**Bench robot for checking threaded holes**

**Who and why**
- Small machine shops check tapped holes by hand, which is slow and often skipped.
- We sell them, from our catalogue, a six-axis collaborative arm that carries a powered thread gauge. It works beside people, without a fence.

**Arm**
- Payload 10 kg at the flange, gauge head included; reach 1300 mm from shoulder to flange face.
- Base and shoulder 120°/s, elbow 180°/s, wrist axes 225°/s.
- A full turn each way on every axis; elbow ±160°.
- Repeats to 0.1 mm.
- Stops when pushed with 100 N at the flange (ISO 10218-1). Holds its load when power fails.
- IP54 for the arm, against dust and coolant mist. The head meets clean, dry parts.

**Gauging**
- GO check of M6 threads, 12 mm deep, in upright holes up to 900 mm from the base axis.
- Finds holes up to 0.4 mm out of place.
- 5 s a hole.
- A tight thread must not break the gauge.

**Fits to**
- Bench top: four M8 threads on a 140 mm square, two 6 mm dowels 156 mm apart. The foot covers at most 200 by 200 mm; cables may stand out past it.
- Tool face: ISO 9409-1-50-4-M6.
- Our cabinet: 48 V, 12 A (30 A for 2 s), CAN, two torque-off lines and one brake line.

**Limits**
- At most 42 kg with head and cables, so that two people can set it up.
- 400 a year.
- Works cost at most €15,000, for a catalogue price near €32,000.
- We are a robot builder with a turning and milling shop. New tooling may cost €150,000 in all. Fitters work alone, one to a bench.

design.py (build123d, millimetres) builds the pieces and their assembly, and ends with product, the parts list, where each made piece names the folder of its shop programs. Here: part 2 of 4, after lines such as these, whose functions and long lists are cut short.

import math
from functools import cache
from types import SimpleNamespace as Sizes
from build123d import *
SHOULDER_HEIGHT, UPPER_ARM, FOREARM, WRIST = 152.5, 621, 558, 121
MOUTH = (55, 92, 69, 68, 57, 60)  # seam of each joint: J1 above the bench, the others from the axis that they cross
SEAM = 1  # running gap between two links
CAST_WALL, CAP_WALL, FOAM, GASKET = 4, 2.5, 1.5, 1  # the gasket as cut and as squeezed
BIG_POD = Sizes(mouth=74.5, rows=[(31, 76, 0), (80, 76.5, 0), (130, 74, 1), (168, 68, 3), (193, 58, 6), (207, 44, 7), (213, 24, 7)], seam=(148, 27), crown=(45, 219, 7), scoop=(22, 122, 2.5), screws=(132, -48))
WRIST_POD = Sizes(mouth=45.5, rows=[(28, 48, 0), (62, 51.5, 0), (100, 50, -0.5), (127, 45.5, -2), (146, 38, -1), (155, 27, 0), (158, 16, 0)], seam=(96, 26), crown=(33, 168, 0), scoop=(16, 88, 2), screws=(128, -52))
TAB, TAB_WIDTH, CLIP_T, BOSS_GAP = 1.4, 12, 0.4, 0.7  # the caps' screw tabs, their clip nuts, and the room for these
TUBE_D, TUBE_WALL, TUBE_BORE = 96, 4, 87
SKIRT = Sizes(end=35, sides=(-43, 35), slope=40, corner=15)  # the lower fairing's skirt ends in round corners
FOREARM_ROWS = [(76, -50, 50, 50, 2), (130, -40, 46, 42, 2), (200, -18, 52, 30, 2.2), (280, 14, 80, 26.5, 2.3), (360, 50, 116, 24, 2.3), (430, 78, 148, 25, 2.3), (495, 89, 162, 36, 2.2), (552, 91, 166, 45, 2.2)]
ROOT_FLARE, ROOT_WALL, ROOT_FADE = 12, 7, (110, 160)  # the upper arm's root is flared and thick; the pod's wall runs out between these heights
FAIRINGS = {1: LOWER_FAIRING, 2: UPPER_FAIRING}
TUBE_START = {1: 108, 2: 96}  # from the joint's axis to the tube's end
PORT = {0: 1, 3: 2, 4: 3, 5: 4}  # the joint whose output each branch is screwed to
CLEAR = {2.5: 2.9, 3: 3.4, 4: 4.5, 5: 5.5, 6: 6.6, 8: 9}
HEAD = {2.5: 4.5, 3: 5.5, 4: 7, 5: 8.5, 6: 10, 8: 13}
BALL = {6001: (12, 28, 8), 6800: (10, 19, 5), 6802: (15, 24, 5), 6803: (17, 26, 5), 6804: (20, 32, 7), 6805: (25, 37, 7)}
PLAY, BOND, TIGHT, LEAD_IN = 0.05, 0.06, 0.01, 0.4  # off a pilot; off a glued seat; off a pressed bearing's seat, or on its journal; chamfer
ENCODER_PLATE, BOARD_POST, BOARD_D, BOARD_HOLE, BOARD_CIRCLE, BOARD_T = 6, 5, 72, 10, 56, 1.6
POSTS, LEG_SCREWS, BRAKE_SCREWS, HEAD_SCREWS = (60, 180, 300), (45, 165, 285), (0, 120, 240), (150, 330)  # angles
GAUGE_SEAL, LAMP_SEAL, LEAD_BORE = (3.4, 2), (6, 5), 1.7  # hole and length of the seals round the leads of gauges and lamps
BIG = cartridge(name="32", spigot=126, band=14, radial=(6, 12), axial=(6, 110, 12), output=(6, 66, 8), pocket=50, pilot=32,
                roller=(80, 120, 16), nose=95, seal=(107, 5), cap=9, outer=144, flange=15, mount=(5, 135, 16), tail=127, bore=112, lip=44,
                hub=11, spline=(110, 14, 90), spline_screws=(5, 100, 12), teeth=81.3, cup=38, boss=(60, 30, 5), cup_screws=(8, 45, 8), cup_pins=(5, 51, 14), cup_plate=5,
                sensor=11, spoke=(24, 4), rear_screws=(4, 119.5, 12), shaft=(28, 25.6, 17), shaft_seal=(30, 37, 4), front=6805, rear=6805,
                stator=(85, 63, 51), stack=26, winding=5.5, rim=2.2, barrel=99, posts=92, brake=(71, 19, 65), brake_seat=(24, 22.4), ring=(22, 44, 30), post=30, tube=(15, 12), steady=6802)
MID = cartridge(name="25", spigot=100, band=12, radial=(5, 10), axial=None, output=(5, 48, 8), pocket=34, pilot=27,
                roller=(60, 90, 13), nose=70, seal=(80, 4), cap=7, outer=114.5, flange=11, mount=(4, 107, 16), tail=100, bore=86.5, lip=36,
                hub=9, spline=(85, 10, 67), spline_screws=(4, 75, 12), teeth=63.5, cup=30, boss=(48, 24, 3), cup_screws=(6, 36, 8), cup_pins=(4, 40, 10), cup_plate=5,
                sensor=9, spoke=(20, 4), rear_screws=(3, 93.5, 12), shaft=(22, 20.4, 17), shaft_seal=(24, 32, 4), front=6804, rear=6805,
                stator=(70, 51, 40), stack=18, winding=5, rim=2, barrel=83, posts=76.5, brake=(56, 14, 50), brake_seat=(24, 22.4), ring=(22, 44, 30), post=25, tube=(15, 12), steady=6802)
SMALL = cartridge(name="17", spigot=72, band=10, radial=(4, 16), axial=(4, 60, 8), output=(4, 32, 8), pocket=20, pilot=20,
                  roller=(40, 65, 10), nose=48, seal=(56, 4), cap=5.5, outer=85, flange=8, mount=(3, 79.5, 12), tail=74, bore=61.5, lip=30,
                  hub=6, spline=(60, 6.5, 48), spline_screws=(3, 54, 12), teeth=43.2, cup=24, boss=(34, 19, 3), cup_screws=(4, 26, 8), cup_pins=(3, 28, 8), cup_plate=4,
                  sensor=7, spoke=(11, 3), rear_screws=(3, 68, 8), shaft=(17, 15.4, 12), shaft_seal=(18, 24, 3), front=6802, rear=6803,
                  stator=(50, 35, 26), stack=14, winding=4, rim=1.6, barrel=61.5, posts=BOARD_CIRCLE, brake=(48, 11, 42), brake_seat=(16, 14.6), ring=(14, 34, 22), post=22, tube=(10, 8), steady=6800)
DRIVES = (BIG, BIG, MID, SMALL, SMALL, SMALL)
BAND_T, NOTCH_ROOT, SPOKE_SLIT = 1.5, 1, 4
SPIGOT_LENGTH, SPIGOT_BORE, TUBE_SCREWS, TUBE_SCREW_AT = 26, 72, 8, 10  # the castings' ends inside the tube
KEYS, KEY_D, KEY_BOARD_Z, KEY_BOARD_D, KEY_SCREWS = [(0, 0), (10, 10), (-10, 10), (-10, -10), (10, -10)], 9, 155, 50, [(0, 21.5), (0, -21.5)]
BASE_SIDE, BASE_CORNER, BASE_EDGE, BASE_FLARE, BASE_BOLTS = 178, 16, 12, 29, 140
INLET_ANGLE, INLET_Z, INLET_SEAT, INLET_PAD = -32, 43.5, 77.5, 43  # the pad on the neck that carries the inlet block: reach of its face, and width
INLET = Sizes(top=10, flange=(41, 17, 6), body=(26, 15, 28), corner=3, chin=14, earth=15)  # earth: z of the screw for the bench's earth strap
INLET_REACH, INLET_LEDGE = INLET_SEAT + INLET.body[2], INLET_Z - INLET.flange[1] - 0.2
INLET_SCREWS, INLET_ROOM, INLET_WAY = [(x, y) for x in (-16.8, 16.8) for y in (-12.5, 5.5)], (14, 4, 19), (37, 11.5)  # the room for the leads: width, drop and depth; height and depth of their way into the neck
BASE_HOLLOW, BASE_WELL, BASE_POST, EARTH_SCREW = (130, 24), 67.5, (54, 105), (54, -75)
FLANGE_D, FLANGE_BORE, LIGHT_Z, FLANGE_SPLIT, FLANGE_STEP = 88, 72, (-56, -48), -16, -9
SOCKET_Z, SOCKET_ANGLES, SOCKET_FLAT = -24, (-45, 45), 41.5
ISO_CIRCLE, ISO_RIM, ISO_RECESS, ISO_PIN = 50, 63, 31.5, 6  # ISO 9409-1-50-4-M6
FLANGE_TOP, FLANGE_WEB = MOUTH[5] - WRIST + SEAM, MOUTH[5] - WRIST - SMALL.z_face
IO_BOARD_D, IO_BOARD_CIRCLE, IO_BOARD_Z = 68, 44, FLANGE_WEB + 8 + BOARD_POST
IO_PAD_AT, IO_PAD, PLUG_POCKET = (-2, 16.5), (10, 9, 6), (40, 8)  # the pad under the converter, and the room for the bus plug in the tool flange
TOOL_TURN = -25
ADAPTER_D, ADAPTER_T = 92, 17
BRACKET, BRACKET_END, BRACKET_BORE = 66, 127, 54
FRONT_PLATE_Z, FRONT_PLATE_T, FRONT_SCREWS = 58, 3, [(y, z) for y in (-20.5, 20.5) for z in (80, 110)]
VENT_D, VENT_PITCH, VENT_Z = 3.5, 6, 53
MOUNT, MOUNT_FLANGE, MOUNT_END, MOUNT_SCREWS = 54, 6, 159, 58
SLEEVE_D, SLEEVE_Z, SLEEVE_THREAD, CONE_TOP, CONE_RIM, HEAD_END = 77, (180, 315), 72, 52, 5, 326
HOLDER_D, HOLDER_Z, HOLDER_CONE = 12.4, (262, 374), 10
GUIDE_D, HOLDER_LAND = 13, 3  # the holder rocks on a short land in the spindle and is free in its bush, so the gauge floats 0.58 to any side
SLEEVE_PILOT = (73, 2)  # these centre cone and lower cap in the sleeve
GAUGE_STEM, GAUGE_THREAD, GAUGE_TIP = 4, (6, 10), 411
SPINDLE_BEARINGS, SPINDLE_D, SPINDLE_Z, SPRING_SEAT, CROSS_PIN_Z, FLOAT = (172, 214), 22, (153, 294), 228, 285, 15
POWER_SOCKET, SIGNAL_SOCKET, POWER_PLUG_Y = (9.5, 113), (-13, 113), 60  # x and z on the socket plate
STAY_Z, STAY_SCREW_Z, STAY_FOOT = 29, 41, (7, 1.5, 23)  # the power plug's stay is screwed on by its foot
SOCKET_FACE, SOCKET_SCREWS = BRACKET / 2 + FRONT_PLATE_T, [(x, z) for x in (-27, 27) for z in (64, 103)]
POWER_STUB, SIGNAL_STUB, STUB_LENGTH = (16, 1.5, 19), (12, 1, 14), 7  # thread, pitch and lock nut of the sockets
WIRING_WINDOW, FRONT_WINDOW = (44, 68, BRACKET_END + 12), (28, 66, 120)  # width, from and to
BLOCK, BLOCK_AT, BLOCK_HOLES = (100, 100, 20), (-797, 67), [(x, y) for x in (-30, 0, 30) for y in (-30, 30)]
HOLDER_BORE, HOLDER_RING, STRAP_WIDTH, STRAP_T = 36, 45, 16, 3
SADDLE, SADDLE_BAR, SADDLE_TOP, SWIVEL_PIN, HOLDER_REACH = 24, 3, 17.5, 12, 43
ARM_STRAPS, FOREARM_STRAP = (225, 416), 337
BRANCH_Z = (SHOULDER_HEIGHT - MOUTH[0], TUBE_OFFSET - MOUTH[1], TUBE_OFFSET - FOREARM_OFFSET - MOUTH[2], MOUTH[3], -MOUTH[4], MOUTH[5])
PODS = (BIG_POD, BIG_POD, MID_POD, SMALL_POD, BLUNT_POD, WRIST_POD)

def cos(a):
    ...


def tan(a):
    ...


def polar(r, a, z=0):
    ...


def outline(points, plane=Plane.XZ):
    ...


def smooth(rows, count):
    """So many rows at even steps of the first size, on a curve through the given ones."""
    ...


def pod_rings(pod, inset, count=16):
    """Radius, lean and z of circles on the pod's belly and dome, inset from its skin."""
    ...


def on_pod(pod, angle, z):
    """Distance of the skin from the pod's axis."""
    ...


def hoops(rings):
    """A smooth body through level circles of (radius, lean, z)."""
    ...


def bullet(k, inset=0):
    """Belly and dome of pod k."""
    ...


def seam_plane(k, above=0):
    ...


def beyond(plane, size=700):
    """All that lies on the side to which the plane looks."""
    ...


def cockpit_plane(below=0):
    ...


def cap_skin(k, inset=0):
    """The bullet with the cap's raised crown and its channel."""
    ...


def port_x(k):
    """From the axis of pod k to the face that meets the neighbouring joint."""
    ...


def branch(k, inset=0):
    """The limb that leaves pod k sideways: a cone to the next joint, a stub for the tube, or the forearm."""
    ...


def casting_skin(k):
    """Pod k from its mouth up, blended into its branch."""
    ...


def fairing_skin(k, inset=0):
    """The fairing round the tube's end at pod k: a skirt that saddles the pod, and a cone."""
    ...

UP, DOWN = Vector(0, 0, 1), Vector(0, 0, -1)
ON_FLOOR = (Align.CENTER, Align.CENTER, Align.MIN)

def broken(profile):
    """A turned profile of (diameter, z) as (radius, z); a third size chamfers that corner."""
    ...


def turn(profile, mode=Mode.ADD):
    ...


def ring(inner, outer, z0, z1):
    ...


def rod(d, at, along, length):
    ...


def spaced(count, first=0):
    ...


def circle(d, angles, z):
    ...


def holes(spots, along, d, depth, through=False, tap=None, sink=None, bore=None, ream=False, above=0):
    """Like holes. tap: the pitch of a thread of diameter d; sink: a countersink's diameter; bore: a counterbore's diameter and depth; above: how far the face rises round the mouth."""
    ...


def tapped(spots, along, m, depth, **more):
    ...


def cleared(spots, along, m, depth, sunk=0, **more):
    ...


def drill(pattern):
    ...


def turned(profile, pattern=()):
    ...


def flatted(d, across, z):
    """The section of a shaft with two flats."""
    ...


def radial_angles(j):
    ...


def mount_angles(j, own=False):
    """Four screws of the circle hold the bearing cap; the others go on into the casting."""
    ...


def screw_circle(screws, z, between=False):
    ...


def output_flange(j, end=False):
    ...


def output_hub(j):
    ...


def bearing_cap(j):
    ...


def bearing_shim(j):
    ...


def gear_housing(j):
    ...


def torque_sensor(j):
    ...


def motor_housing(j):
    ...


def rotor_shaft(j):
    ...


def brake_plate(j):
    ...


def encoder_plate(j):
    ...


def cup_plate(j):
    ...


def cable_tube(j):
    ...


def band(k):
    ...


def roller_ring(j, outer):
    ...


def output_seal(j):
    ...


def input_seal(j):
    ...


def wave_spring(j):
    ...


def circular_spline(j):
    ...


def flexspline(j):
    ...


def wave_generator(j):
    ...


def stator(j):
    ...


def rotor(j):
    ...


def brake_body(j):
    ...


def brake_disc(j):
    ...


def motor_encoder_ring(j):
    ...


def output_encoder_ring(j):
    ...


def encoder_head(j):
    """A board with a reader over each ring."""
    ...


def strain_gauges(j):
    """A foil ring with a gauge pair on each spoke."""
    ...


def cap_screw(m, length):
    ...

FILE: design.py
def slotted_pin(d, length):
    """ISO 8752, as it sits in its hole. Its slit faces +x."""
    with BuildPart() as part:
        turn([(0.6 * d, 0), (d, 0, LEAD_IN), (d, length, LEAD_IN), (0.6 * d, length)])
        with Locations((d / 2, 0, 0)):
            Box(d, d / 8, length, align=ON_FLOOR, mode=Mode.SUBTRACT)
    return part.part


def dowel(d, length):
    return turned([(0, 0), (d, 0, 0.3), (d, length, 0.3), (0, length)])


# ---------------------------------------------------------------- castings
def side_plane(k, x=0):
    """Across the branch of pod k; its z runs out along the branch."""
    return Plane((x, 0, BRANCH_Z[k]), x_dir=(0, 0, 1), z_dir=(1, 0, 0))


@cache
def belly_room(k):
    """The inside of pod k. That of the shoulder joint is set back from the root of the upper arm."""
    if k != 1:
        return bullet(k, CAST_WALL)
    full, none = ROOT_FADE
    back = Vector(0.45, 0.55) * (ROOT_WALL - CAST_WALL)  # off radius and lean
    return hoops([p - back * min(1, max(0, (none - p.Z) / (none - full))) for p in pod_rings(PODS[k], CAST_WALL)])


@cache
def casting_room(k):
    """The cored hollow of pod k and its branch; it runs on under the cap and out through the branch."""
    j, out = DRIVES[k], side_plane(k)
    if k in PORT:
        near = DRIVES[PORT[k]]
        end = port_x(k) - near.band - 4
        throat = Solid.make_cylinder(near.spigot / 2 - 5, 36 + near.band, side_plane(k, end - 2)) if k == 4 else Solid.make_cylinder(near.spigot / 2 - 5, port_x(k) + 30, out)
    else:
        end = TUBE_START[k] - 8
        throat = Solid.make_cylinder(SPIGOT_BORE / 2, TUBE_START[k] + SPIGOT_LENGTH + 30, out)
    limb = branch(k, ROOT_WALL if k == 1 else CAST_WALL + (k == 2)) - beyond(side_plane(k, end)) + throat
    under = beyond(Plane((0, 0, j.lip), z_dir=DOWN), 400)
    belly = belly_room(k) - beyond(side_plane(k, end)) if k == 5 else belly_room(k)  # the wrist's collar is sunk into its belly
    room = belly - under + limb if k == 4 else belly + limb - under
    return (room - tab_bosses(k)).solid()


@cache
def casting_body(k):
    """The skin, with the lugs that carry a fairing."""
    if k not in FAIRINGS:
        return casting_skin(k)
    with BuildPart() as lugs:
        with BuildSketch(Plane((FAIRINGS[k].screws, 0, 0))):
            Ellipse(8, 17)
        extrude(amount=200)
        add(fairing_skin(k, CAP_WALL + 0.05), mode=Mode.INTERSECT)
    return (casting_skin(k) + lugs.part).solid()


def mouth_profile(j):
    """The cartridge's flange seats on the lip, whose bore centres it."""
    return [(0, -1), (j.outer + 0.4, -1), (j.outer + 0.4, j.z_seat), (j.tail, j.z_seat, LEAD_IN), (j.tail, j.lip + 1), (0, j.lip + 1)]


def mouth_holes(j):
    return tapped(circle(j.mount[1], mount_angles(j), j.z_seat), UP, j.mount[0], 2 * j.mount[0] + 2.5 + 2 * (j is MID))


@cache
def cap_screws(k):
    """Where the three screws of a cap meet the skin, and their way in."""
    pod = PODS[k]
    rim = lambda a, r: pod.seam[0] + tan(pod.seam[1]) * r * cos(a)
    pair, third = pod.screws  # the third holds the high side down
    spots = [*((a, rim(a, pod.rows[1][1]) - 9) for a in (pair, -pair)), (third, rim(third, pod.rows[3][1]) - 7)]
    return [(polar(on_pod(pod, a, z), a, z), polar(-1, a)) for a, z in spots]


def tab_face(k, at):
    """Radius of the outer face of the cap's tab at this screw, just inside the casting's rim."""
    return on_pod(PODS[k], math.degrees(math.atan2(at.Y, at.X)), at.Z + 13) - CAST_WALL - 0.7


def tab_bosses(k):
    """The screws clamp the tabs against these pads inside the casting."""
    return [Solid.make_cone(3.5, 15.5, 10, Plane(at + way * boss_depth(k, at), z_dir=-way)) for at, way in cap_screws(k)]


def boss_depth(k, at):
    return math.hypot(at.X, at.Y) - tab_face(k, at) - BOSS_GAP


@cache
def fairing_screws(k):
    """Two beside the split on each side: where they meet the fairing, and their way in."""
    hits = [fairing_skin(k).find_intersection_points(Axis((FAIRINGS[k].screws, y, BRANCH_Z[k]), UP)) for y in (7, -7)]
    return [(point, -normal) for pair in hits for point, normal in sorted(pair, key=lambda hit: hit[0].Z)]


def round_branch(k, x, radius, angles):
    plane = side_plane(k, x)
    return [(plane.from_local_coords(polar(radius, a)), plane.origin - plane.from_local_coords(polar(1, a))) for a in angles]


def port_screws(k):
    near = DRIVES[PORT[k]]
    return round_branch(k, port_x(k) - near.band / 2, PODS[PORT[k]].mouth - BAND_T, radial_angles(near))


def notch_floor(j):
    """Its radius leaves 0.6 of a diameter under the radial screws' heads."""
    return j.spigot / 2 + 0.6 * j.radial[0]


def port_sunk(k):
    return PODS[PORT[k]].mouth - BAND_T - notch_floor(DRIVES[PORT[k]])


def port_collar(k):
    """The end of the branch, from its root. The seats for the screws' heads are notches, milled from its face in the set-up that bores it."""
    near, seat = DRIVES[PORT[k]], 2 * (PODS[PORT[k]].mouth - BAND_T)
    m, count = near.radial
    with BuildPart() as part:
        turn([(near.spigot, 0), (seat, 0), (seat, near.band), (near.spigot, near.band, LEAD_IN)])
        with BuildSketch(Plane.XY.offset(NOTCH_ROOT)):
            with PolarLocations(notch_floor(near), count, radial_angles(near)[0]):
                RectangleRounded(20, HEAD[m] + m, m / 2, align=(Align.MIN, Align.CENTER))
        extrude(amount=near.band, mode=Mode.SUBTRACT)
    return part.part


def tube_screws(k, radius):
    return round_branch(k, TUBE_START[k] + TUBE_SCREW_AT, radius, spaced(TUBE_SCREWS, 180 / TUBE_SCREWS))


def casting_side_holes(k):
    pattern = [h for at, way in cap_screws(k) for h in holes([at], way, CLEAR[3], boss_depth(k, at) + 0.5, through=True, sink=7.6, above=1.2)]
    if k in PORT:
        m = DRIVES[PORT[k]].radial[0]
        return pattern + [h for at, way in port_screws(k) for h in cleared([at + way * port_sunk(k)], way, m, m)]
    bore = TUBE_D - 2 * TUBE_WALL
    return (pattern + [h for at, way in tube_screws(k, bore / 2) for h in tapped([at], way, 6, (bore - SPIGOT_BORE) / 2 + 0.5, through=True)]
            + [h for at, way in fairing_screws(k) for h in tapped([at + way * CAP_WALL], way, 3, 7.5, above=1)])


def casting(k):
    with BuildPart() as part:
        add(casting_body(k))
        add(beyond(seam_plane(k), 300), mode=Mode.SUBTRACT)
        if k in PORT:
            floor, collar = side_plane(k, port_x(k) - DRIVES[PORT[k]].band), port_collar(k)
            add(beyond(floor), mode=Mode.SUBTRACT)
        else:
            floor, seat = side_plane(k, TUBE_START[k]), TUBE_D - 2 * TUBE_WALL - PLAY
            collar = turned([(SPIGOT_BORE - 2, 0), (seat, 0), (seat, SPIGOT_LENGTH, LEAD_IN), (SPIGOT_BORE - 2, SPIGOT_LENGTH)])
        add(floor.location * collar)
        add(casting_room(k), mode=Mode.SUBTRACT)
        turn(mouth_profile(DRIVES[k]), Mode.SUBTRACT)
        drill(mouth_holes(DRIVES[k]) + casting_side_holes(k))
    return part.part


def make_shoulder_housing():
    return casting(0)


def make_lower_arm_housing():
    return casting(1)


def make_upper_arm_housing():
    return casting(2)


def make_elbow_housing():
    return casting(3)


def make_forearm():
    return casting(4)


def make_wrist_housing():
    return casting(5)


def arm_tube_profile():
    """Drawn tube, with its ends bored for the spigots."""
    seat, z0, z1, deep = TUBE_D - 2 * TUBE_WALL, TUBE_START[1], UPPER_ARM - TUBE_START[2], SPIGOT_LENGTH + 1
    return [(seat, z0, 0.5), (TUBE_D, z0, 0.5), (TUBE_D, z1, 0.5), (seat, z1, 0.5), (seat, z1 - deep), (TUBE_BORE, z1 - deep - 1), (TUBE_BORE, z0 + deep + 1), (seat, z0 + deep)]


def arm_tube_holes():
    ends = (TUBE_START[1] + TUBE_SCREW_AT, UPPER_ARM - TUBE_START[2] - TUBE_SCREW_AT)
    return [h for z in ends for a in spaced(TUBE_SCREWS, 180 / TUBE_SCREWS) for h in holes([polar(TUBE_D / 2, a, z)], polar(-1, a), 6.4, TUBE_WALL + 0.5, through=True)]


def make_arm_tube():
    return turned(arm_tube_profile(), arm_tube_holes())


def base_outline(grow=0, z=0):
    with BuildSketch(Plane.XY.offset(z)) as sketch:
        RectangleRounded(BASE_SIDE + 2 * grow, BASE_SIDE + 2 * grow, BASE_CORNER + grow)
    return sketch.sketch


def base_body(stock=0):
    """Plate, flared neck and the pad for the inlet block, drawn in by 1.5 degrees; with stock for machining at foot and top."""
    top, neck = MOUTH[0] - SEAM + stock, BIG_POD.mouth
    with BuildPart() as part:
        with BuildSketch(Plane.XZ):
            with BuildLine():
                foot = (neck + 0.6, BASE_FLARE)
                Polyline((neck + 16, BASE_EDGE + 5), (130, BASE_EDGE - 1), (130, -stock), (0, -stock), (0, top), (foot[0] - (top - BASE_FLARE) * tan(1.5), top), foot)
                RadiusArc(foot, (neck + 16, BASE_EDGE + 5), -20)
            make_face()
        revolve(axis=Axis.Z)
        with BuildSketch(Plane.XY.offset(BASE_EDGE)):
            with Locations(polar(INLET_SEAT - 5.5, INLET_ANGLE)):
                RectangleRounded(16, INLET_PAD + 2, 2, rotation=INLET_ANGLE)
        extrude(amount=top - BASE_EDGE, taper=1.5)
        extrude(base_outline(stock * tan(1.5), -stock), top + stock, taper=1.5, mode=Mode.INTERSECT)
    return part.part


def base_hollow(stock=0):
    """Open below, with a channel to the inlet."""
    with BuildPart() as part:
        with BuildSketch(Plane.XY.offset(-3)):
            Circle(BASE_HOLLOW[0] / 2)
        extrude(amount=BASE_HOLLOW[1] + 3, taper=3)
        with BuildSketch(Plane.XY.offset(-3)):
            with Locations(polar(BASE_WELL - 20, INLET_ANGLE)):
                SlotCenterToCenter(40, 20, rotation=INLET_ANGLE)
        extrude(amount=BASE_HOLLOW[1], taper=3)
        with Locations((0, 0, BASE_HOLLOW[1] - 1)):
            Cone(46, 44, 40, align=ON_FLOOR)
    return part.part


def base_bolts(z):
    return circle(BASE_BOLTS * math.sqrt(2), spaced(4, 45), z)


def base_holes():
    floor = MOUTH[0] + BIG.z_face
    return (holes(base_bolts(BASE_EDGE + 7), DOWN, CLEAR[8], BASE_EDGE + 7, through=True, bore=(15, 8))
            + holes(screw_circle(BIG.axial, BASE_HOLLOW[1]), UP, CLEAR[6], floor - BASE_HOLLOW[1], through=True, bore=(11, 3))
            + tapped([polar(*spot, BASE_HOLLOW[1]) for spot in (BASE_POST, EARTH_SCREW)], UP, 4, 9, bore=(12, 1))
            + holes(circle(156, (90, 270), 0), UP, 6, 8, ream=True) + holes([polar(BASE_WELL, INLET_ANGLE, BASE_HOLLOW[1] - 3)], UP, 12, INLET_WAY[0] - BASE_HOLLOW[1] + 3))


def inlet_seat():
    return Plane(polar(INLET_SEAT, INLET_ANGLE, INLET_Z), x_dir=polar(1, INLET_ANGLE + 90), z_dir=polar(1, INLET_ANGLE))


def inlet_seat_holes():
    seat, (height, depth) = inlet_seat(), INLET_WAY
    return holes([polar(INLET_SEAT, INLET_ANGLE, height)], -seat.z_dir, INLET_ROOM[0], depth) + tapped([seat.from_local_coords(p) for p in INLET_SCREWS], -seat.z_dir, 3, 7.5)


def make_base():
    with BuildPart() as part:
        add(base_body())
        add(base_hollow(), mode=Mode.SUBTRACT)
        top = MOUTH[0] - SEAM
        turn([(0, top - BIG.band), (BIG.spigot, top - BIG.band), (BIG.spigot, top - LEAD_IN), (BIG.spigot + 2 * LEAD_IN, top), (0, top)], Mode.SUBTRACT)
        with BuildSketch(inlet_seat()):
            with Locations((0, INLET_LEDGE - INLET_Z)):
                Rectangle(INLET_PAD + 10, top, align=(Align.CENTER, Align.MIN))
        extrude(amount=5, mode=Mode.SUBTRACT)
        drill(base_holes())
        drill(inlet_seat_holes())
    return part.part


def inlet_outline(sizes):
    width, below, _ = sizes
    with BuildSketch() as sketch:
        with Locations((0, INLET.top)):
            RectangleRounded(width, INLET.top + below, INLET.corner, align=(Align.CENTER, Align.MAX))
    return sketch.sketch


def inlet_chin():
    """What is cut from the block's underside, seen from the side."""
    _, below, length = INLET.body
    with BuildSketch(Plane.YZ) as sketch:
        with BuildLine():
            TangentArc((-below, INLET.chin), (-INLET.top, length), tangent=(0, 1))
            Polyline((-INLET.top, length), (-below - 1, length), (-below - 1, INLET.chin), (-below, INLET.chin))
        make_face()
    return sketch.sketch


def inlet_room():
    width, drop, _ = INLET_ROOM
    with BuildSketch() as sketch:
        with Locations((0, -drop / 2)):
            SlotCenterToCenter(drop, width, rotation=90)
    return sketch.sketch


def inlet_block_holes():
    width, _, length = INLET.body
    return (holes([(0, 0, length)], DOWN, 16, 8.5, tap=1.5) + cleared([(x, y, 0) for x, y in INLET_SCREWS], UP, 3, INLET.flange[2])
            + tapped([(-width / 2, -INLET_ROOM[1] / 2, INLET.earth)], (1, 0, 0), 4, (width - INLET_ROOM[0]) / 2 + 0.5, through=True))


def make_inlet_block():
    """It carries the base socket. Its flange is bedded in liquid gasket."""
    with BuildPart() as part:
        for sizes in (INLET.flange, INLET.body):
            extrude(inlet_outline(sizes), sizes[2])
        extrude(inlet_chin(), INLET.body[0], both=True, mode=Mode.SUBTRACT)
        extrude(inlet_room(), INLET_ROOM[2], mode=Mode.SUBTRACT)
        drill(inlet_block_holes())
    return part.part


# ---------------------------------------------------------------- mouldings
@cache
def cap_tabs(k):
    """They hang from the dome into the casting."""
    tabs = []
    for at, way in cap_screws(k):
        with BuildPart() as tab:
            with BuildSketch(Plane((0, 0, at.Z - 5), x_dir=-way, z_dir=UP)):
                with Locations((tab_face(k, at) - TAB / 2, 0)):
                    Rectangle(TAB, TAB_WIDTH)
            extrude(amount=100, taper=-0.55)
        tabs.append(tab.part & bullet(k, CAP_WALL / 2))
    return tabs


def make_clip_nut():
    """It is pushed up over a cap's tab, whose outer face is x = 0."""
    with BuildPart() as part:
        inner = -TAB - 0.1
        extrude(outline([(0.1, 4), (0.1 + CLIP_T, 4), (0.1 + CLIP_T, -5.5), (inner - CLIP_T, -5.5), (inner - CLIP_T, 4), (inner, 4), (inner, -5), (0.1, -5)]), 4, both=True)
        add(rod(4.2, (inner, 0, 0), (-1, 0, 0), 3))
        add([rod(3, (0, 0, 0), (-1, 0, 0), 6), rod(CLEAR[3], (0, 0, 0), (1, 0, 0), 1)], mode=Mode.SUBTRACT)
    return part.part


def key_windows():
    return [Solid.make_cone(KEY_D / 2 + 0.2, KEY_D / 2 + 0.6, 16, Plane((x, y, KEY_BOARD_Z + 3))) for x, y in KEYS]


def key_bosses():
    z = KEY_BOARD_Z + BOARD_T
    return [Solid.make_cone(2.4, 2.7, 14, Plane((x, y, z))) - beyond(cockpit_plane(1)) - Solid.make_cone(0.9, 0.8, 7, Plane((x, y, z))) for x, y in KEY_SCREWS]


@cache
def cap_core(k):
    """What the core of the cap's mould fills: the room under the cap and all below its rim."""
    solid = cap_skin(k, CAP_WALL) + beyond(-seam_plane(k, GASKET))
    for feature in cap_tabs(k) + (key_bosses() if PODS[k] is WRIST_POD else []):
        solid -= feature
    return solid


def cap_outside(k):
    return cap_skin(k) - key_windows() if PODS[k] is WRIST_POD else cap_skin(k)


def cap_holes(k):
    return [h for at, way in cap_screws(k) for h in holes([Vector(0, 0, at.Z) - way * tab_face(k, at)], way, CLEAR[3], TAB + 0.5, through=True, above=0.3)]


def cap(k):
    with BuildPart() as part:
        add(cap_outside(k))
        add(cap_core(k), mode=Mode.SUBTRACT)
        drill(cap_holes(k))
    return part.part


def gasket(k):
    """Soft foam with an adhesive back; it lies in the plane of the cap's rim."""
    flat = seam_plane(k).location.inverse()
    outer, inner = (section(flat * bullet(k, inset), Plane.XY).face().outer_wire() for inset in (0.5, CAST_WALL))
    with BuildPart() as part:
        extrude(Face(outer, [inner]), FOAM, dir=UP)
    return part.part


def key_mat_hollow():
    z = KEY_BOARD_Z + BOARD_T
    with BuildPart() as part:
        with BuildSketch(Plane.XY.offset(z - 1)):
            RectangleRounded(29, 29, 4)
        extrude(amount=3.25, taper=3)
    return part.part


def key_mat_outside():
    """A lip runs round the five keys; the cap's underside squeezes it by 1, which seals their windows."""
    z = KEY_BOARD_Z + BOARD_T
    with BuildPart() as part:
        with BuildSketch(Plane.XY.offset(z)):
            RectangleRounded(36, 36, 8)
        extrude(amount=16, taper=3)
        with BuildSketch(Plane.XY.offset(z + 3.4)):
            RectangleRounded(31.4, 31.4, 5.7)
        extrude(amount=16, taper=-3, mode=Mode.SUBTRACT)
        split(bisect_by=cockpit_plane(CAP_WALL - 1), keep=Keep.BOTTOM)
        with Locations(*[(x, y, z + 3) for x, y in KEYS]):
            Cone(KEY_D / 2, KEY_D / 2 - 0.3, 14, align=ON_FLOOR)
        split(bisect_by=cockpit_plane(-0.6), keep=Keep.BOTTOM)
    return part.part


def make_key_mat():
    with BuildPart() as part:
        add(key_mat_outside())
        add(key_mat_hollow(), mode=Mode.SUBTRACT)
    return part.part


def skirt_trim():
    """All that lies past the lower fairing's skirt, drawn in toward both sides."""
    (low, high), rise = (BRANCH_Z[1] + z for z in SKIRT.sides), 20
    flare = rise * tan(SKIRT.slope)
    with BuildPart() as part:
        with BuildSketch(Plane.XZ) as side:
            Polygon((0, low - flare), (SKIRT.end + rise, low - flare), (SKIRT.end, low), (SKIRT.end, high), (SKIRT.end + rise, high + flare), (0, high + flare), align=None)
            fillet(side.vertices().group_by(Axis.X)[1], SKIRT.corner)
        extrude(amount=82, both=True, taper=3.5)
    return part.part


@cache
def fairing_core(k):
    """The room inside the fairing, the pod that it saddles and the tube."""
    pod = PODS[k]
    rings = pod_rings(pod, -0.6)
    step = rings[1].Z - rings[0].Z
    saddle = hoops([*(rings[0] - Vector(0.3, 0, step) * n for n in (3, 2, 1)), *rings])
    room = fairing_skin(k, CAP_WALL) + saddle + Solid.make_cylinder(TUBE_D / 2 + 0.3, 20, side_plane(k, FAIRINGS[k].top[0] - 10))
    return room + skirt_trim() if k == 1 else room


def fairing_holes(k, side):
    return [h for at, way in fairing_screws(k) if at.Y * side > 0 for h in holes([at], way, CLEAR[3], CAP_WALL + 0.5, through=True, sink=7, above=0.5)]


def fairing(k, side):
    with BuildPart() as part:
        add(fairing_skin(k))
        add(fairing_core(k), mode=Mode.SUBTRACT)
        add(beyond(Plane((0, 0.1 * side, 0), z_dir=(0, -side, 0))), mode=Mode.SUBTRACT)
        drill(fairing_holes(k, side))
    return part.part


# ---------------------------------------------------------------- flange unit
LAMP_WALL, LAMP_WAY, LAMP_LEAD = 76, 37.5, 180  # the wall that carries the lamp strip, and the radius and angle of its leads
LAMP_WALL_TOP = FLANGE_TOP + 2  # under the trim ring's lip


def flange_body_profile():
    top, ledge = LAMP_WALL_TOP, LIGHT_Z[1]
    return [(SMALL.spigot, top, LEAD_IN), (LAMP_WALL, top), (LAMP_WALL, ledge - 1), (82 - BOND, ledge - 1, 0.3), (82 - BOND, ledge), (FLANGE_D, ledge), (FLANGE_D, FLANGE_SPLIT),
            (FLANGE_BORE, FLANGE_SPLIT, LEAD_IN), (FLANGE_BORE, FLANGE_WEB + 8), (24, FLANGE_WEB + 8, 1), (24, FLANGE_WEB), (SMALL.spigot, FLANGE_WEB)]


def flange_screws(z):
    return circle(79, spaced(8, 22.5), z)


def flange_body_holes():
    return (cleared(screw_circle(SMALL.axial, FLANGE_WEB + 8), DOWN, 4, 8, sunk=4) + tapped(flange_screws(FLANGE_SPLIT), DOWN, 3, 9) + tapped(circle(IO_BOARD_CIRCLE, BRAKE_SCREWS, FLANGE_WEB + 8), DOWN, 3, 8, through=True)
            + holes([polar(LAMP_WAY, LAMP_LEAD, LAMP_WALL_TOP)], UP, LAMP_SEAL[0], 27.5))


def socket_holes():
    return [h for a in SOCKET_ANGLES for h in holes([polar(SOCKET_FLAT, a, SOCKET_Z)], polar(-1, a), 10, SOCKET_FLAT - FLANGE_BORE / 2 + 1, through=True, tap=0.75)]


def socket_flats():
    for a in SOCKET_ANGLES:
        add(Rot(0, 0, a) * Solid.make_box(6, 40, 25, Plane((SOCKET_FLAT, -20, SOCKET_Z - 9))), mode=Mode.SUBTRACT)


def make_flange_body():
    with BuildPart() as part:
        turn(flange_body_profile())
        socket_flats()
        drill(flange_body_holes() + socket_holes())
    return part.part


def trim_ring_profile():
    """It shuts the lamps' room. Its lip covers the hole for their lead, and meets the output flange in the liquid gasket of its seat."""
    bore, seat, lip = SMALL.spigot + BOND, LAMP_WALL + BOND, LAMP_WALL_TOP - 0.2
    return [(bore, FLANGE_TOP, LEAD_IN), (FLANGE_D, FLANGE_TOP, 0.3), (FLANGE_D, LIGHT_Z[0], 0.3), (seat, LIGHT_Z[0], 0.3), (seat, lip), (bore, lip)]


def make_trim_ring():
    return turned(trim_ring_profile())


def light_ring_profile():
    return ring(82, FLANGE_D, *LIGHT_Z)


def make_light_ring():
    return turned(light_ring_profile())

def tool_flange_profile():
    (pocket, deep), back = PLUG_POCKET, FLANGE_SPLIT - 1.5
    return [(0, back + deep), (pocket, back + deep), (pocket, back, 0.5), (FLANGE_BORE - PLAY, back, LEAD_IN), (FLANGE_BORE - PLAY, FLANGE_SPLIT), (FLANGE_D, FLANGE_SPLIT), (FLANGE_D, FLANGE_STEP, 1), (ISO_RIM, FLANGE_STEP), (ISO_RIM, 0, 0.5),
            (ISO_RECESS, 0, 0.5), (ISO_RECESS, -6), (0, -6)]


def tool_flange_holes():
    return (tapped(circle(ISO_CIRCLE, spaced(4, 45), 0), DOWN, 6, 11) + holes(circle(ISO_CIRCLE, [0], 0), DOWN, ISO_PIN, 6, ream=True)
            + holes(flange_screws(FLANGE_STEP), DOWN, CLEAR[3], FLANGE_STEP - FLANGE_SPLIT, through=True, bore=(6, 3)))


def make_tool_flange():
    with BuildPart() as part:
        turn(tool_flange_profile())
        socket_flats()
        drill(tool_flange_holes())
    return part.part


def make_lamp_strip():
    with BuildPart() as part:
        revolve(outline(broken(ring(LAMP_WALL + BOND, LAMP_WALL + 3, LIGHT_Z[0] + 1, LIGHT_Z[0] + 6)), Plane.XZ.rotated((0, 0, LAMP_LEAD + 10))), Axis.Z, 340)
    return part.part


def panel_socket(thread, inside, across, nose, proud, mouth):
    """A round socket screwed into a wall whose face is z = 0."""
    with BuildPart() as part:
        turn([(0, -inside), (thread, -inside), (thread, 0), (thread, 1), (nose, 1), (nose, proud), (mouth, proud), (mouth, 0.5), (0, 0.5)])
        with BuildSketch():
            RegularPolygon(across / 2, 6, major_radius=False)
            Circle(mouth / 2, mode=Mode.SUBTRACT)
        extrude(amount=2)
    return part.part


# ---------------------------------------------------------------- gauge head
def corners(side, z):
    return circle(side * math.sqrt(2), spaced(4, 45), z)


def square(side, corner, z):
    with BuildSketch(Plane.XY.offset(z)) as sketch:
        RectangleRounded(side, side, corner)
    return sketch.sketch


MOTOR_SCREWS, CONE_SCREWS, SENSOR_WAY = (4, 46, 4), (44, spaced(3, 10)), (0, 23.2)
SHANK_D, SHANK_END, SHANK_SCREWS, SHANK_SCREW_Z = 36, 3, (90, 180), 9.5  # the whole head comes off the adapter by two screws at the back
COUPLING_Z, SPINDLE_FLATS = (144, 152, 159, 167), 6.8  # the coupling's clamp hub, cross disc and driven hub
CLAMP_ANGLE, CLAMP_OFFSET, CLAMP_SLIT = 34, 6.5, 1  # the hub's M2.5 clamp screw: the way its head looks and its distance from the axis; the slit
MOTOR_OUTLETS = [(8, 78), (-6, 78)]  # x and z of the mouths of the servo's power and encoder sockets
MOUNT_CORNER, WINDOW_CORNER, SPANNER_HOLE = 12, 6, (-50, 169)  # the hole: angle and z


def adapter_profile():
    return [(20, -5, 0.5), (ISO_RECESS - PLAY, -5, 0.5), (ISO_RECESS - PLAY, 0), (ADAPTER_D, 0, 0.8), (ADAPTER_D, ADAPTER_T, 0.8), (SHANK_D, ADAPTER_T, 0.5), (SHANK_D, SHANK_END - 0.5), (20, SHANK_END - 0.5)]


def adapter_holes():
    return cleared(circle(ISO_CIRCLE, spaced(4, 45), ADAPTER_T), DOWN, 6, ADAPTER_T, sunk=10) + holes(circle(ISO_CIRCLE, [0], 0), UP, ISO_PIN, 5, ream=True)


def adapter_radials():
    wall = (ADAPTER_D - SHANK_D) / 2
    return [h for a in SHANK_SCREWS for h in cleared([polar(ADAPTER_D / 2, a, SHANK_SCREW_Z)], polar(-1, a), 6, wall + 0.5, sunk=wall - 16)]


def make_tool_adapter():
    return turned(adapter_profile(), adapter_holes() + adapter_radials())


def bracket_holes():
    half = BRACKET / 2
    return (tapped(corners(MOUNT_SCREWS, BRACKET_END), DOWN, 4, 8) + tapped([(half, y, z) for y, z in FRONT_SCREWS], (-1, 0, 0), 4, 7)
            + tapped([(x, half, z) for x, z in SOCKET_SCREWS], (0, -1, 0), 4, 7) + tapped([(POWER_SOCKET[0], half, STAY_SCREW_Z)], (0, -1, 0), 3, 8.5, through=True)
            + holes([(half, n * VENT_PITCH, VENT_Z) for n in (-1, 0, 1)], (-1, 0, 0), VENT_D, (BRACKET - BRACKET_BORE) / 2 + 1.5, through=True))


def bracket_window(sizes, out):
    """On the side of the bracket that looks this way."""
    width, z0, z1 = sizes
    with BuildSketch(Plane(Vector(out) * BRACKET / 2 + UP * (z0 + z1) / 2, x_dir=UP, z_dir=out)) as sketch:
        RectangleRounded(z1 - z0, width, WINDOW_CORNER)
    return sketch.sketch


def window_depth(sizes):
    return math.ceil((BRACKET - math.sqrt(BRACKET_BORE ** 2 - sizes[0] ** 2)) / 2)


def shank_holes():
    return [h for a in SHANK_SCREWS for h in tapped([polar(SHANK_D / 2, a - TOOL_TURN, SHANK_SCREW_Z)], polar(-1, a - TOOL_TURN), 6, 11)]


def bracket_bore():
    return [(0, ADAPTER_T + 11), (BRACKET_BORE, ADAPTER_T + 11), (BRACKET_BORE, BRACKET_END - 0.5), (BRACKET_BORE + 1, BRACKET_END), (0, BRACKET_END)]


def make_motor_bracket():
    with BuildPart() as part:
        extrude(square(BRACKET, 3, ADAPTER_T), BRACKET_END - ADAPTER_T)
        turn([(0, SHANK_END), (SHANK_D - PLAY, SHANK_END, 0.5), (SHANK_D - PLAY, ADAPTER_T), (0, ADAPTER_T)])
        turn(bracket_bore(), Mode.SUBTRACT)
        for sizes, out in ((WIRING_WINDOW, (0, 1, 0)), (FRONT_WINDOW, (1, 0, 0))):
            extrude(bracket_window(sizes, out), -window_depth(sizes), mode=Mode.SUBTRACT)
        drill(bracket_holes() + shank_holes())
    return part.part


def cover_plate(screws, sockets=()):
    """It shuts a window of the bracket. Each socket is clocked by the two flats of its hole."""
    with BuildPart() as part:
        with BuildSketch():
            with Locations((0, (FRONT_PLATE_Z + BRACKET_END) / 2)):
                RectangleRounded(BRACKET - 2, BRACKET_END - FRONT_PLATE_Z, 2)
            with Locations(*screws):
                Circle(CLEAR[4] / 2, mode=Mode.SUBTRACT)
        extrude(amount=FRONT_PLATE_T)
        for spot, (d, _, _) in sockets:
            extrude(Pos(spot) * flatted(d + 0.3, d - 1.2, 0), FRONT_PLATE_T, mode=Mode.SUBTRACT)
    return part.part


def make_front_plate():
    return cover_plate(FRONT_SCREWS)


def make_socket_plate():
    return cover_plate(SOCKET_SCREWS, [(POWER_SOCKET, POWER_STUB), (SIGNAL_SOCKET, SIGNAL_STUB)])


def mount_holes():
    return (cleared(corners(MOUNT_SCREWS, BRACKET_END), UP, 4, MOUNT_FLANGE) + tapped(screw_circle(MOTOR_SCREWS, BRACKET_END, True), UP, 4, 9) + tapped(circle(*CONE_SCREWS, MOUNT_END), DOWN, 4, 10)
            + holes([(*SENSOR_WAY, BRACKET_END)], UP, 4, MOUNT_END - BRACKET_END, through=True))


def on_clamp_screw(reach):
    """A point on the axis of the coupling's clamp screw, so far out from the slit."""
    return polar(CLAMP_OFFSET, CLAMP_ANGLE + 90, sum(COUPLING_Z[:2]) / 2) + polar(reach, CLAMP_ANGLE)


def mount_access():
    """In line with the coupling's clamp screw, for a straight key."""
    corner = (MOUNT / 2 - MOUNT_CORNER) * math.sqrt(2) + MOUNT_CORNER
    return tapped([on_clamp_screw(math.sqrt(corner ** 2 - CLAMP_OFFSET ** 2))], polar(-1, CLAMP_ANGLE), 6, 22, through=True, bore=(12, 3.5), above=0.5)


def make_motor_mount():
    with BuildPart() as part:
        extrude(square(BRACKET, 3, BRACKET_END), MOUNT_FLANGE)
        extrude(square(MOUNT, MOUNT_CORNER, BRACKET_END), MOUNT_END - BRACKET_END)
        add(rod(30, (0, 0, BRACKET_END), UP, MOUNT_END - BRACKET_END), mode=Mode.SUBTRACT)  # the 40 mm servo's pilot
        drill(mount_holes() + mount_access())
    return part.part


def sleeve_spigot(z, way, relief):
    """From the shoulder on: pilot, thread relief and thread of what is screwed into the sleeve."""
    (pilot, long), neck = SLEEVE_PILOT, SLEEVE_THREAD - 2
    groove = [(neck, z + way * long), (neck, z + way * (long + 2)), (SLEEVE_THREAD, z + way * (long + 2))] if relief else [(SLEEVE_THREAD, z + way * long)]
    return [(pilot - PLAY, z), (pilot - PLAY, z + way * long), *groove, (SLEEVE_THREAD, z + way * 9, 0.8)]


def cone_profile(relief=True):
    upper, lower = SPINDLE_BEARINGS
    z, seat = SLEEVE_Z[0], BALL[6001][1]
    return [(seat, MOUNT_END - 2), (30 - PLAY, MOUNT_END - 2, 0.3), (30 - PLAY, MOUNT_END), (CONE_TOP, MOUNT_END), (SLEEVE_D, z - CONE_RIM), (SLEEVE_D, z), *sleeve_spigot(z, 1, relief),
            (35, z + 9), (35, lower + 8, 0.5), (seat, lower + 8, LEAD_IN), (seat, lower), (24, lower), (24, upper + 8), (seat, upper + 8)]


SENSOR_FOOT, SENSOR_SCREWS, SENSOR_Y = [(-7, 24), (7, 24)], (258, 298), 31


def spanner_hole():
    """It stands square to the cone."""
    angle, z = SPANNER_HOLE
    slope = (SLEEVE_D - CONE_TOP) / 2 / (SLEEVE_Z[0] - CONE_RIM - MOUNT_END)
    return holes([polar(CONE_TOP / 2 + slope * (z - MOUNT_END), angle, z)], polar(-1, angle, slope), 4, 5)


def cone_holes():
    z = SLEEVE_Z[0] + 9
    return (cleared(circle(*CONE_SCREWS, z), DOWN, 4, z - MOUNT_END, sunk=13) + holes([(*SENSOR_WAY, z)], DOWN, 4, z - MOUNT_END, through=True)
            + tapped([(x, y, z) for x, y in SENSOR_FOOT], DOWN, 3, 8) + spanner_hole())


def make_cone_cap():
    return turned(cone_profile(), cone_holes())


def sleeve_profile(threaded=True):
    (z0, z1), (pilot, long), core = SLEEVE_Z, SLEEVE_PILOT, SLEEVE_THREAD - 1
    mouth = [(pilot, 0, 0.3), (pilot, long + 0.5), *([(SLEEVE_THREAD, long + 0.5), (SLEEVE_THREAD, 12), (core, 12)] if threaded else [(core, long + 0.5)])]
    return [(SLEEVE_D, z0, 0.3), (SLEEVE_D, z1, 0.3), *((d, z1 - z, *edge) for d, z, *edge in mouth), *((d, z0 + z, *edge) for d, z, *edge in mouth[::-1])]


def make_head_sleeve():
    return turned(sleeve_profile())


def lower_cap_profile(relief=True):
    z = SLEEVE_Z[1]
    return [(62, z - 9), *sleeve_spigot(z, -1, relief)[::-1], (SLEEVE_D, z), (SLEEVE_D, HEAD_END, 0.8), (15, HEAD_END), (15, HEAD_END - 1), (18, HEAD_END - 1), (18, z, LEAD_IN), (62, z)]


def make_lower_cap():
    return turned(lower_cap_profile())


def spindle_profile():
    z0, z1 = SPINDLE_Z
    upper, lower = SPINDLE_BEARINGS
    return [(0, z0), (8, z0, 0.5), (8, upper - 4), (12, upper - 4, 0.5), (12, upper - 1.1), (11.5, upper - 1.1), (11.5, upper), (12, upper), (12, lower + 8), (16, lower + 8), (16, lower + 10), (SPINDLE_D - 0.1, lower + 10, 0.5),
            (SPINDLE_D - 0.1, z1, 0.5), (GUIDE_D, z1), (GUIDE_D, SPRING_SEAT), (0, SPRING_SEAT)]


def spindle_slot():
    with BuildSketch(Plane.YZ) as sketch:
        with Locations((0, CROSS_PIN_Z - FLOAT / 2)):
            SlotCenterToCenter(FLOAT - 0.3, 4.3, rotation=90)
    return sketch.sketch


def make_spindle():
    with BuildPart() as part:
        turn(spindle_profile())
        extrude(spindle_slot(), SPINDLE_D, both=True, mode=Mode.SUBTRACT)
        with Locations(*[(side * (SPINDLE_FLATS / 2 + 1), 0, SPINDLE_Z[0]) for side in (1, -1)]):
            Box(2, 8, COUPLING_Z[3] - SPINDLE_Z[0], align=ON_FLOOR, mode=Mode.SUBTRACT)
    return part.part


def make_spindle_coupling():
    """It is clamped to the motor's shaft and drives the spindle's flats."""
    (z0, z1, z2, z3), clamp_screw = COUPLING_Z, cap_screw(2.5, 8)
    with BuildPart() as part:
        turn([(8, z0), (20, z0, 0.5), (20, z1), (19, z1), (19, z2), (20, z2), (20, z3, 0.5), (0, z3), (0, z2), (9, z2), (9, z1), (8, z1)])
        extrude(flatted(8.1, SPINDLE_FLATS + 0.2, z2), z3 - z2, mode=Mode.SUBTRACT)
        with Locations(Plane(on_clamp_screw(0), x_dir=UP, z_dir=polar(1, CLAMP_ANGLE))):
            Box(z1 - z0, 8, CLAMP_SLIT, mode=Mode.SUBTRACT)
            with Locations((0, 0, 2)):
                Cylinder(2.5, 10, align=ON_FLOOR, mode=Mode.SUBTRACT)
                add(clamp_screw)
    return part.part


def holder_profile():
    (z0, z1), land = HOLDER_Z, GUIDE_D - PLAY
    return [(0, z0), (land, z0, 0.5), (land, z0 + HOLDER_LAND), (HOLDER_D, z0 + HOLDER_LAND), (HOLDER_D, z1 - HOLDER_CONE), (6, z1), (GAUGE_STEM, z1), (GAUGE_STEM, z1 - 22), (0, z1 - 22)]


def holder_holes():
    return holes([(HOLDER_D / 2, 0, CROSS_PIN_Z)], (-1, 0, 0), 4, HOLDER_D, through=True, ream=True) + tapped([(-HOLDER_D / 2, 0, HOLDER_Z[1] - 16)], (1, 0, 0), 3, 5, through=True)


def make_gauge_holder():
    return turned(holder_profile(), holder_holes())


def follower_profile():
    return [(*p, 0.5) for p in ring(SPINDLE_D + 0.3, 32, CROSS_PIN_Z - 5, CROSS_PIN_Z + 5)]


def follower_holes():
    return holes([(16, 0, CROSS_PIN_Z)], (-1, 0, 0), 4, 32, through=True, ream=True)


def make_follower_ring():
    return turned(follower_profile(), follower_holes())


def gauge_profile():
    m, length = GAUGE_THREAD
    top, d = HOLDER_Z[1] - 22, GAUGE_STEM - 0.03
    return [(0, top), (d, top, 0.3), (d, GAUGE_TIP - length), (m, GAUGE_TIP - length, 0.6), (m, GAUGE_TIP, 0.6), (0, GAUGE_TIP)]


GAUGE_FLAT = (1.45, HOLDER_Z[1] - 19, HOLDER_Z[1] - 13)  # for the set screw


def make_thread_gauge():
    depth, z0, z1 = GAUGE_FLAT
    with BuildPart() as part:
        turn(gauge_profile())
        with Locations((-depth - 1, 0, z0)):
            Box(2, 6, z1 - z0, align=ON_FLOOR, mode=Mode.SUBTRACT)
    return part.part


SENSOR_BRACKET = Sizes(thick=2, radius=2, width=22, toe=19.5, end=303)


def make_sensor_bracket():
    b, z = SENSOR_BRACKET, SLEEVE_Z[0] + 9
    with BuildPart() as part:
        with BuildSketch(Plane.YZ) as side:
            Polygon((b.toe, z), (SENSOR_Y + b.thick, z), (SENSOR_Y + b.thick, b.end), (SENSOR_Y, b.end), (SENSOR_Y, z + b.thick), (b.toe, z + b.thick), align=None)
            fillet(side.vertices().sort_by_distance((SENSOR_Y + b.thick, z, 0))[0], b.radius + b.thick)
            fillet(side.vertices().sort_by_distance((SENSOR_Y, z + b.thick, 0))[0], b.radius)
        extrude(amount=b.width / 2, both=True)
        drill(cleared([(x, y, z) for x, y in SENSOR_FOOT], UP, 3, b.thick) + holes([(*SENSOR_WAY, z)], UP, 4, b.thick, through=True) + cleared([(0, SENSOR_Y, s) for s in SENSOR_SCREWS], (0, 1, 0), 3, b.thick))
    return part.part


def travel_sensor_holes():
    return tapped([(0, SENSOR_Y, z) for z in SENSOR_SCREWS], (0, -1, 0), 3, 7)


def make_travel_sensor():
    with BuildPart() as part:
        with Locations((0, SENSOR_Y - 6.5, sum(SENSOR_SCREWS) / 2)):
            Box(14, 13, SENSOR_SCREWS[1] - SENSOR_SCREWS[0] + 9)
        drill(travel_sensor_holes())
    return part.part


def make_spindle_motor():
    """A 40 mm servo with its encoder; the corners are relieved for its screws."""
    with BuildPart() as part:
        extrude(square(40, 4, BRACKET_END), -92)
        add(rod(30 - PLAY, (0, 0, BRACKET_END), UP, 2.5))
        with Locations(*[(x, 24, z - 4) for x, z in MOTOR_OUTLETS]):
            Box(9, 9, 8)
        add(rod(8.1, (0, 0, BRACKET_END + 3), DOWN, 60), mode=Mode.SUBTRACT)
        drill(holes(screw_circle(MOTOR_SCREWS, BRACKET_END - 92, True), UP, CLEAR[4], 92, through=True, bore=(10, 87)))
    return part.part


SOCKET_REACH, POWER_MOUTH, SIGNAL_MOUTH = POWER_PLUG_Y - SOCKET_FACE, 15, 10
SIGNAL_ELBOW, SIGNAL_TURN = (29, 21), 160  # reach and height of the angled feedback plug, and where it points


def angled_socket(neck, thread, mouth, stub):
    """Its flatted mounting thread points to -z, its mouth to +x."""
    with BuildPart() as part:
        turn([(0, 0), (neck + 4, 0), (neck + 4, 2, 0.5), (neck, 2), (neck, SOCKET_REACH - 0.3 * neck), (0, SOCKET_REACH - 0.3 * neck)])
        extrude(Rot(0, 0, 90) * flatted(stub[0], stub[0] - 1.5, 0), -STUB_LENGTH)
        add(rod(neck + 0.5, (mouth, 0, SOCKET_REACH), (-1, 0, 0), mouth + neck / 2 + 1))
        add(rod(thread, (mouth, 0, SOCKET_REACH), (1, 0, 0), 8))
    return part.part


def make_feedback_plug():
    reach, high = SIGNAL_ELBOW
    with BuildPart() as part:
        add(plug([(15, 10), (14, high - 3)], 12))
        add([rod(12, (0, 0, high), (1, 0, 0), reach - 8), rod(9, (0, 0, high), (1, 0, 0), reach)])
    return part.part


def make_plug_stay():
    """A foot on the bracket, a springy loop, and a tie round the neck of the power plug."""
    with BuildPart() as part:
        with BuildSketch(Plane.YZ.offset(POWER_SOCKET[0])):
            with Locations((BRACKET / 2 + 9.75, STAY_Z)):
                Ellipse(9.4, 5.5)
                Ellipse(7.4, 3, mode=Mode.SUBTRACT)
        extrude(amount=2.4, both=True)
        with Locations((POWER_SOCKET[0], BRACKET / 2, STAY_Z - 6)):
            Box(*STAY_FOOT, align=(Align.CENTER, Align.MIN, Align.MIN))
        drill(cleared([(POWER_SOCKET[0], BRACKET / 2 + STAY_FOOT[1], STAY_SCREW_Z)], (0, -1, 0), 3, STAY_FOOT[1]))
        with Locations((POWER_SOCKET[0], POWER_PLUG_Y, STAY_Z)):
            Cylinder(8.7, 4.8)
            Cylinder(7.5, 4.8, mode=Mode.SUBTRACT)
    return part.part


def plug(steps, mouth=0):
    """A round plug from its steps of (diameter, length), with the bore that takes its socket."""
    z, points = 0, [(0, 8), (mouth, 8), (mouth, 0)] if mouth else [(0, 0)]
    for d, length in steps:
        points += [(d, z), (d, z + length)]
        z += length
    return turned([*points, (0, z)])


def block_holes():
    return tapped([(x, y, BLOCK[2]) for x, y in BLOCK_HOLES], DOWN, GAUGE_THREAD[0], BLOCK[2], through=True)


def make_workpiece():
    with BuildPart() as part:
        extrude(square(BLOCK[0], 4, 0), BLOCK[2])
        drill(block_holes())
    return part.part


# ---------------------------------------------------------------- cable dress
def make_sleeve_saddle():
    """It stands on x = 0, with a slot for its strap and the pin on which the holder is set."""
    with BuildPart() as part:
        with BuildSketch():
            with Locations((SADDLE_TOP / 2, 0)):
                RectangleRounded(SADDLE_TOP, SADDLE, 1)
        extrude(amount=STRAP_WIDTH / 2 + 3, both=True)
        add(rod(SWIVEL_PIN, (SADDLE_TOP, 0, 0), (1, 0, 0), 6))
        with Locations((SADDLE_BAR + STRAP_T / 2 + 0.25, 0, 0)):
            Box(STRAP_T + 0.5, 60, STRAP_WIDTH + 0.4, mode=Mode.SUBTRACT)
    return part.part


def make_sleeve_holder():
    """The sleeve slides in its ring."""
    with BuildPart() as part:
        with BuildSketch():
            with Locations((HOLDER_REACH, 0)):
                Circle(HOLDER_RING / 2)
                Circle(HOLDER_BORE / 2, mode=Mode.SUBTRACT)
        extrude(amount=STRAP_WIDTH / 2 + 3, both=True)
        fillet(part.edges().filter_by(GeomType.CIRCLE), 1.5)
        with Locations((SADDLE_TOP + 3.5, 0, 0)):
            Box(7, 36, STRAP_WIDTH + 10)
        add(rod(SWIVEL_PIN, (SADDLE_TOP, 0, 0), (1, 0, 0), 6), mode=Mode.SUBTRACT)
    return part.part


def strap(limb, round_limb, foot, drop, spread, buckle):
    """It runs round a limb, leaves it so far below and beside the saddle's foot, and passes over the saddle's bar. buckle: its place on the limb."""
    span = lambda t, half: foot * extrude(outline([(-drop, -spread - 1.6 * t), (SADDLE_BAR + t, -SADDLE / 2 - t / 3), (SADDLE_BAR + t, SADDLE / 2 + t / 3), (-drop, spread + 1.6 * t)], Plane.XY), half, both=True)
    over, under = span(STRAP_T, STRAP_WIDTH / 2), span(0, STRAP_WIDTH)
    with BuildPart() as part:
        with Locations(foot):
            Box(300, 300, STRAP_WIDTH)
        add(round_limb, mode=Mode.INTERSECT)
        add(over)
        with BuildSketch(Plane(buckle)):
            with Locations((STRAP_T, 0)):
                RectangleRounded(2 * STRAP_T + 1, 10, 2)
        extrude(amount=STRAP_WIDTH / 2 + 2, both=True)
        add([limb, under], mode=Mode.SUBTRACT)
    return part.part


def make_arm_strap():
    return strap(Cylinder(TUBE_D / 2, 60), Cylinder(TUBE_D / 2 + STRAP_T, 60), Pos(TUBE_D / 2, 0, 0), 10, 28, Rot(0, 0, 140) * Pos(TUBE_D / 2, 0, 0))


@cache
def forearm_saddle():
    """Where the saddle stands on top of the forearm: x upward, z along the limb."""
    rows = smooth(FOREARM_ROWS, 240)
    n = min(range(len(rows)), key=lambda k: abs(rows[k][0] - FOREARM_STRAP))
    a, b = (Vector(FOREARM - r[0], -r[3] - 0.1, BRANCH_Z[4] + (r[1] + r[2]) / 2) for r in rows[n:n + 2])
    along = (b - a).normalized()
    return Plane(a, x_dir=Vector(0, -1, 0) + along * along.Y, z_dir=along).location


def make_forearm_strap():
    top = Plane(forearm_saddle())
    under, out = max(branch(4).find_intersection_points(Axis(top.origin, -top.x_dir)), key=lambda hit: (hit[0] - top.origin).length)
    return strap(branch(4, -0.02), branch(4, -STRAP_T), top.location, 5, 19, Plane(under, x_dir=out, z_dir=top.z_dir - out * out.dot(top.z_dir)).location)


# ---------------------------------------------------------------- pieces that come in sizes, and small bought ones
def make_base_socket():
    return panel_socket(16, 6, 19, 17, 11, 12)


def make_base_plug():
    return plug([(21, 10), (15, 8), (18, 16), (14, 3)], 17)


def make_output_flange_32():
    return output_flange(BIG)


def make_end_output_flange_32():
    return output_flange(BIG, end=True)


def make_output_hub_32():
    return output_hub(BIG)


def make_bearing_cap_32():
    return bearing_cap(BIG)


def make_bearing_shim_32():
    return bearing_shim(BIG)


def make_gear_housing_32():
    return gear_housing(BIG)


def make_torque_sensor_32():
    return torque_sensor(BIG)


def make_cup_plate_32():
    return cup_plate(BIG)


def make_motor_housing_32():
    return motor_housing(BIG)


def make_rotor_shaft_32():
    return rotor_shaft(BIG)


def make_brake_plate_32():
    return brake_plate(BIG)


def make_encoder_plate_32():
    return encoder_plate(BIG)


def make_cable_tube_32():
    return cable_tube(BIG)


def make_crossed_roller_bearing_outer_ring_32():
    return roller_ring(BIG, True)


def make_crossed_roller_bearing_inner_ring_32():
    return roller_ring(BIG, False)


def make_circular_spline_32():
    return circular_spline(BIG)


def make_flexspline_32():
    return flexspline(BIG)


def make_wave_generator_32():
    return wave_generator(BIG)


def make_motor_stator_32():
    return stator(BIG)


def make_motor_rotor_32():
    return rotor(BIG)


def make_brake_body_32():
    return brake_body(BIG)


def make_brake_disc_32():
    return brake_disc(BIG)


def make_motor_encoder_ring_32():
    return motor_encoder_ring(BIG)


def make_output_encoder_ring_32():
    return output_encoder_ring(BIG)


def make_encoder_reader_32():
    return encoder_head(BIG)


def make_strain_gauge_bridge_32():
    return strain_gauges(BIG)


def make_output_seal_32():
    return output_seal(BIG)


def make_input_seal_32():
    return input_seal(BIG)


def make_wave_washer_32():
    return wave_spring(BIG)


def make_output_flange_25():
    return output_flange(MID)


def make_output_hub_25():
    return output_hub(MID)


def make_bearing_cap_25():
    return bearing_cap(MID)


def make_bearing_shim_25():
    return bearing_shim(MID)


def make_gear_housing_25():
    return gear_housing(MID)


def make_torque_sensor_25():
    return torque_sensor(MID)


def make_cup_plate_25():
    return cup_plate(MID)


def make_motor_housing_25():
    return motor_housing(MID)


def make_rotor_shaft_25():
    return rotor_shaft(MID)


def make_brake_plate_25():
    return brake_plate(MID)


def make_encoder_plate_25():
    return encoder_plate(MID)


def make_cable_tube_25():
    return cable_tube(MID)


def make_crossed_roller_bearing_outer_ring_25():
    return roller_ring(MID, True)


def make_crossed_roller_bearing_inner_ring_25():
    return roller_ring(MID, False)


def make_circular_spline_25():
    return circular_spline(MID)


def make_flexspline_25():
    return flexspline(MID)


def make_wave_generator_25():
    return wave_generator(MID)


def make_motor_stator_25():
    return stator(MID)


def make_motor_rotor_25():
    return rotor(MID)


def make_brake_body_25():
    return brake_body(MID)


def make_brake_disc_25():
    return brake_disc(MID)


def make_motor_encoder_ring_25():
    return motor_encoder_ring(MID)


def make_output_encoder_ring_25():
    return output_encoder_ring(MID)


def make_encoder_reader_25():
    return encoder_head(MID)


def make_strain_gauge_bridge_25():
    return strain_gauges(MID)


def make_output_seal_25():
    return output_seal(MID)


def make_input_seal_25():
    return input_seal(MID)


def make_wave_washer_25():
    return wave_spring(MID)


def make_joint_band_32():
    return band(1)


def make_output_flange_17():
    return output_flange(SMALL)


def make_end_output_flange_17():
    return output_flange(SMALL, end=True)


def make_output_hub_17():
    return output_hub(SMALL)


def make_bearing_cap_17():
    return bearing_cap(SMALL)


def make_bearing_shim_17():
    return bearing_shim(SMALL)


def make_gear_housing_17():
    return gear_housing(SMALL)


def make_torque_sensor_17():
    return torque_sensor(SMALL)


def make_cup_plate_17():
    return cup_plate(SMALL)


def make_motor_housing_17():
    return motor_housing(SMALL)


def make_rotor_shaft_17():
    return rotor_shaft(SMALL)


def make_brake_plate_17():
    return brake_plate(SMALL)


def make_encoder_plate_17():
    return encoder_plate(SMALL)


def make_cable_tube_17():
    return cable_tube(SMALL)
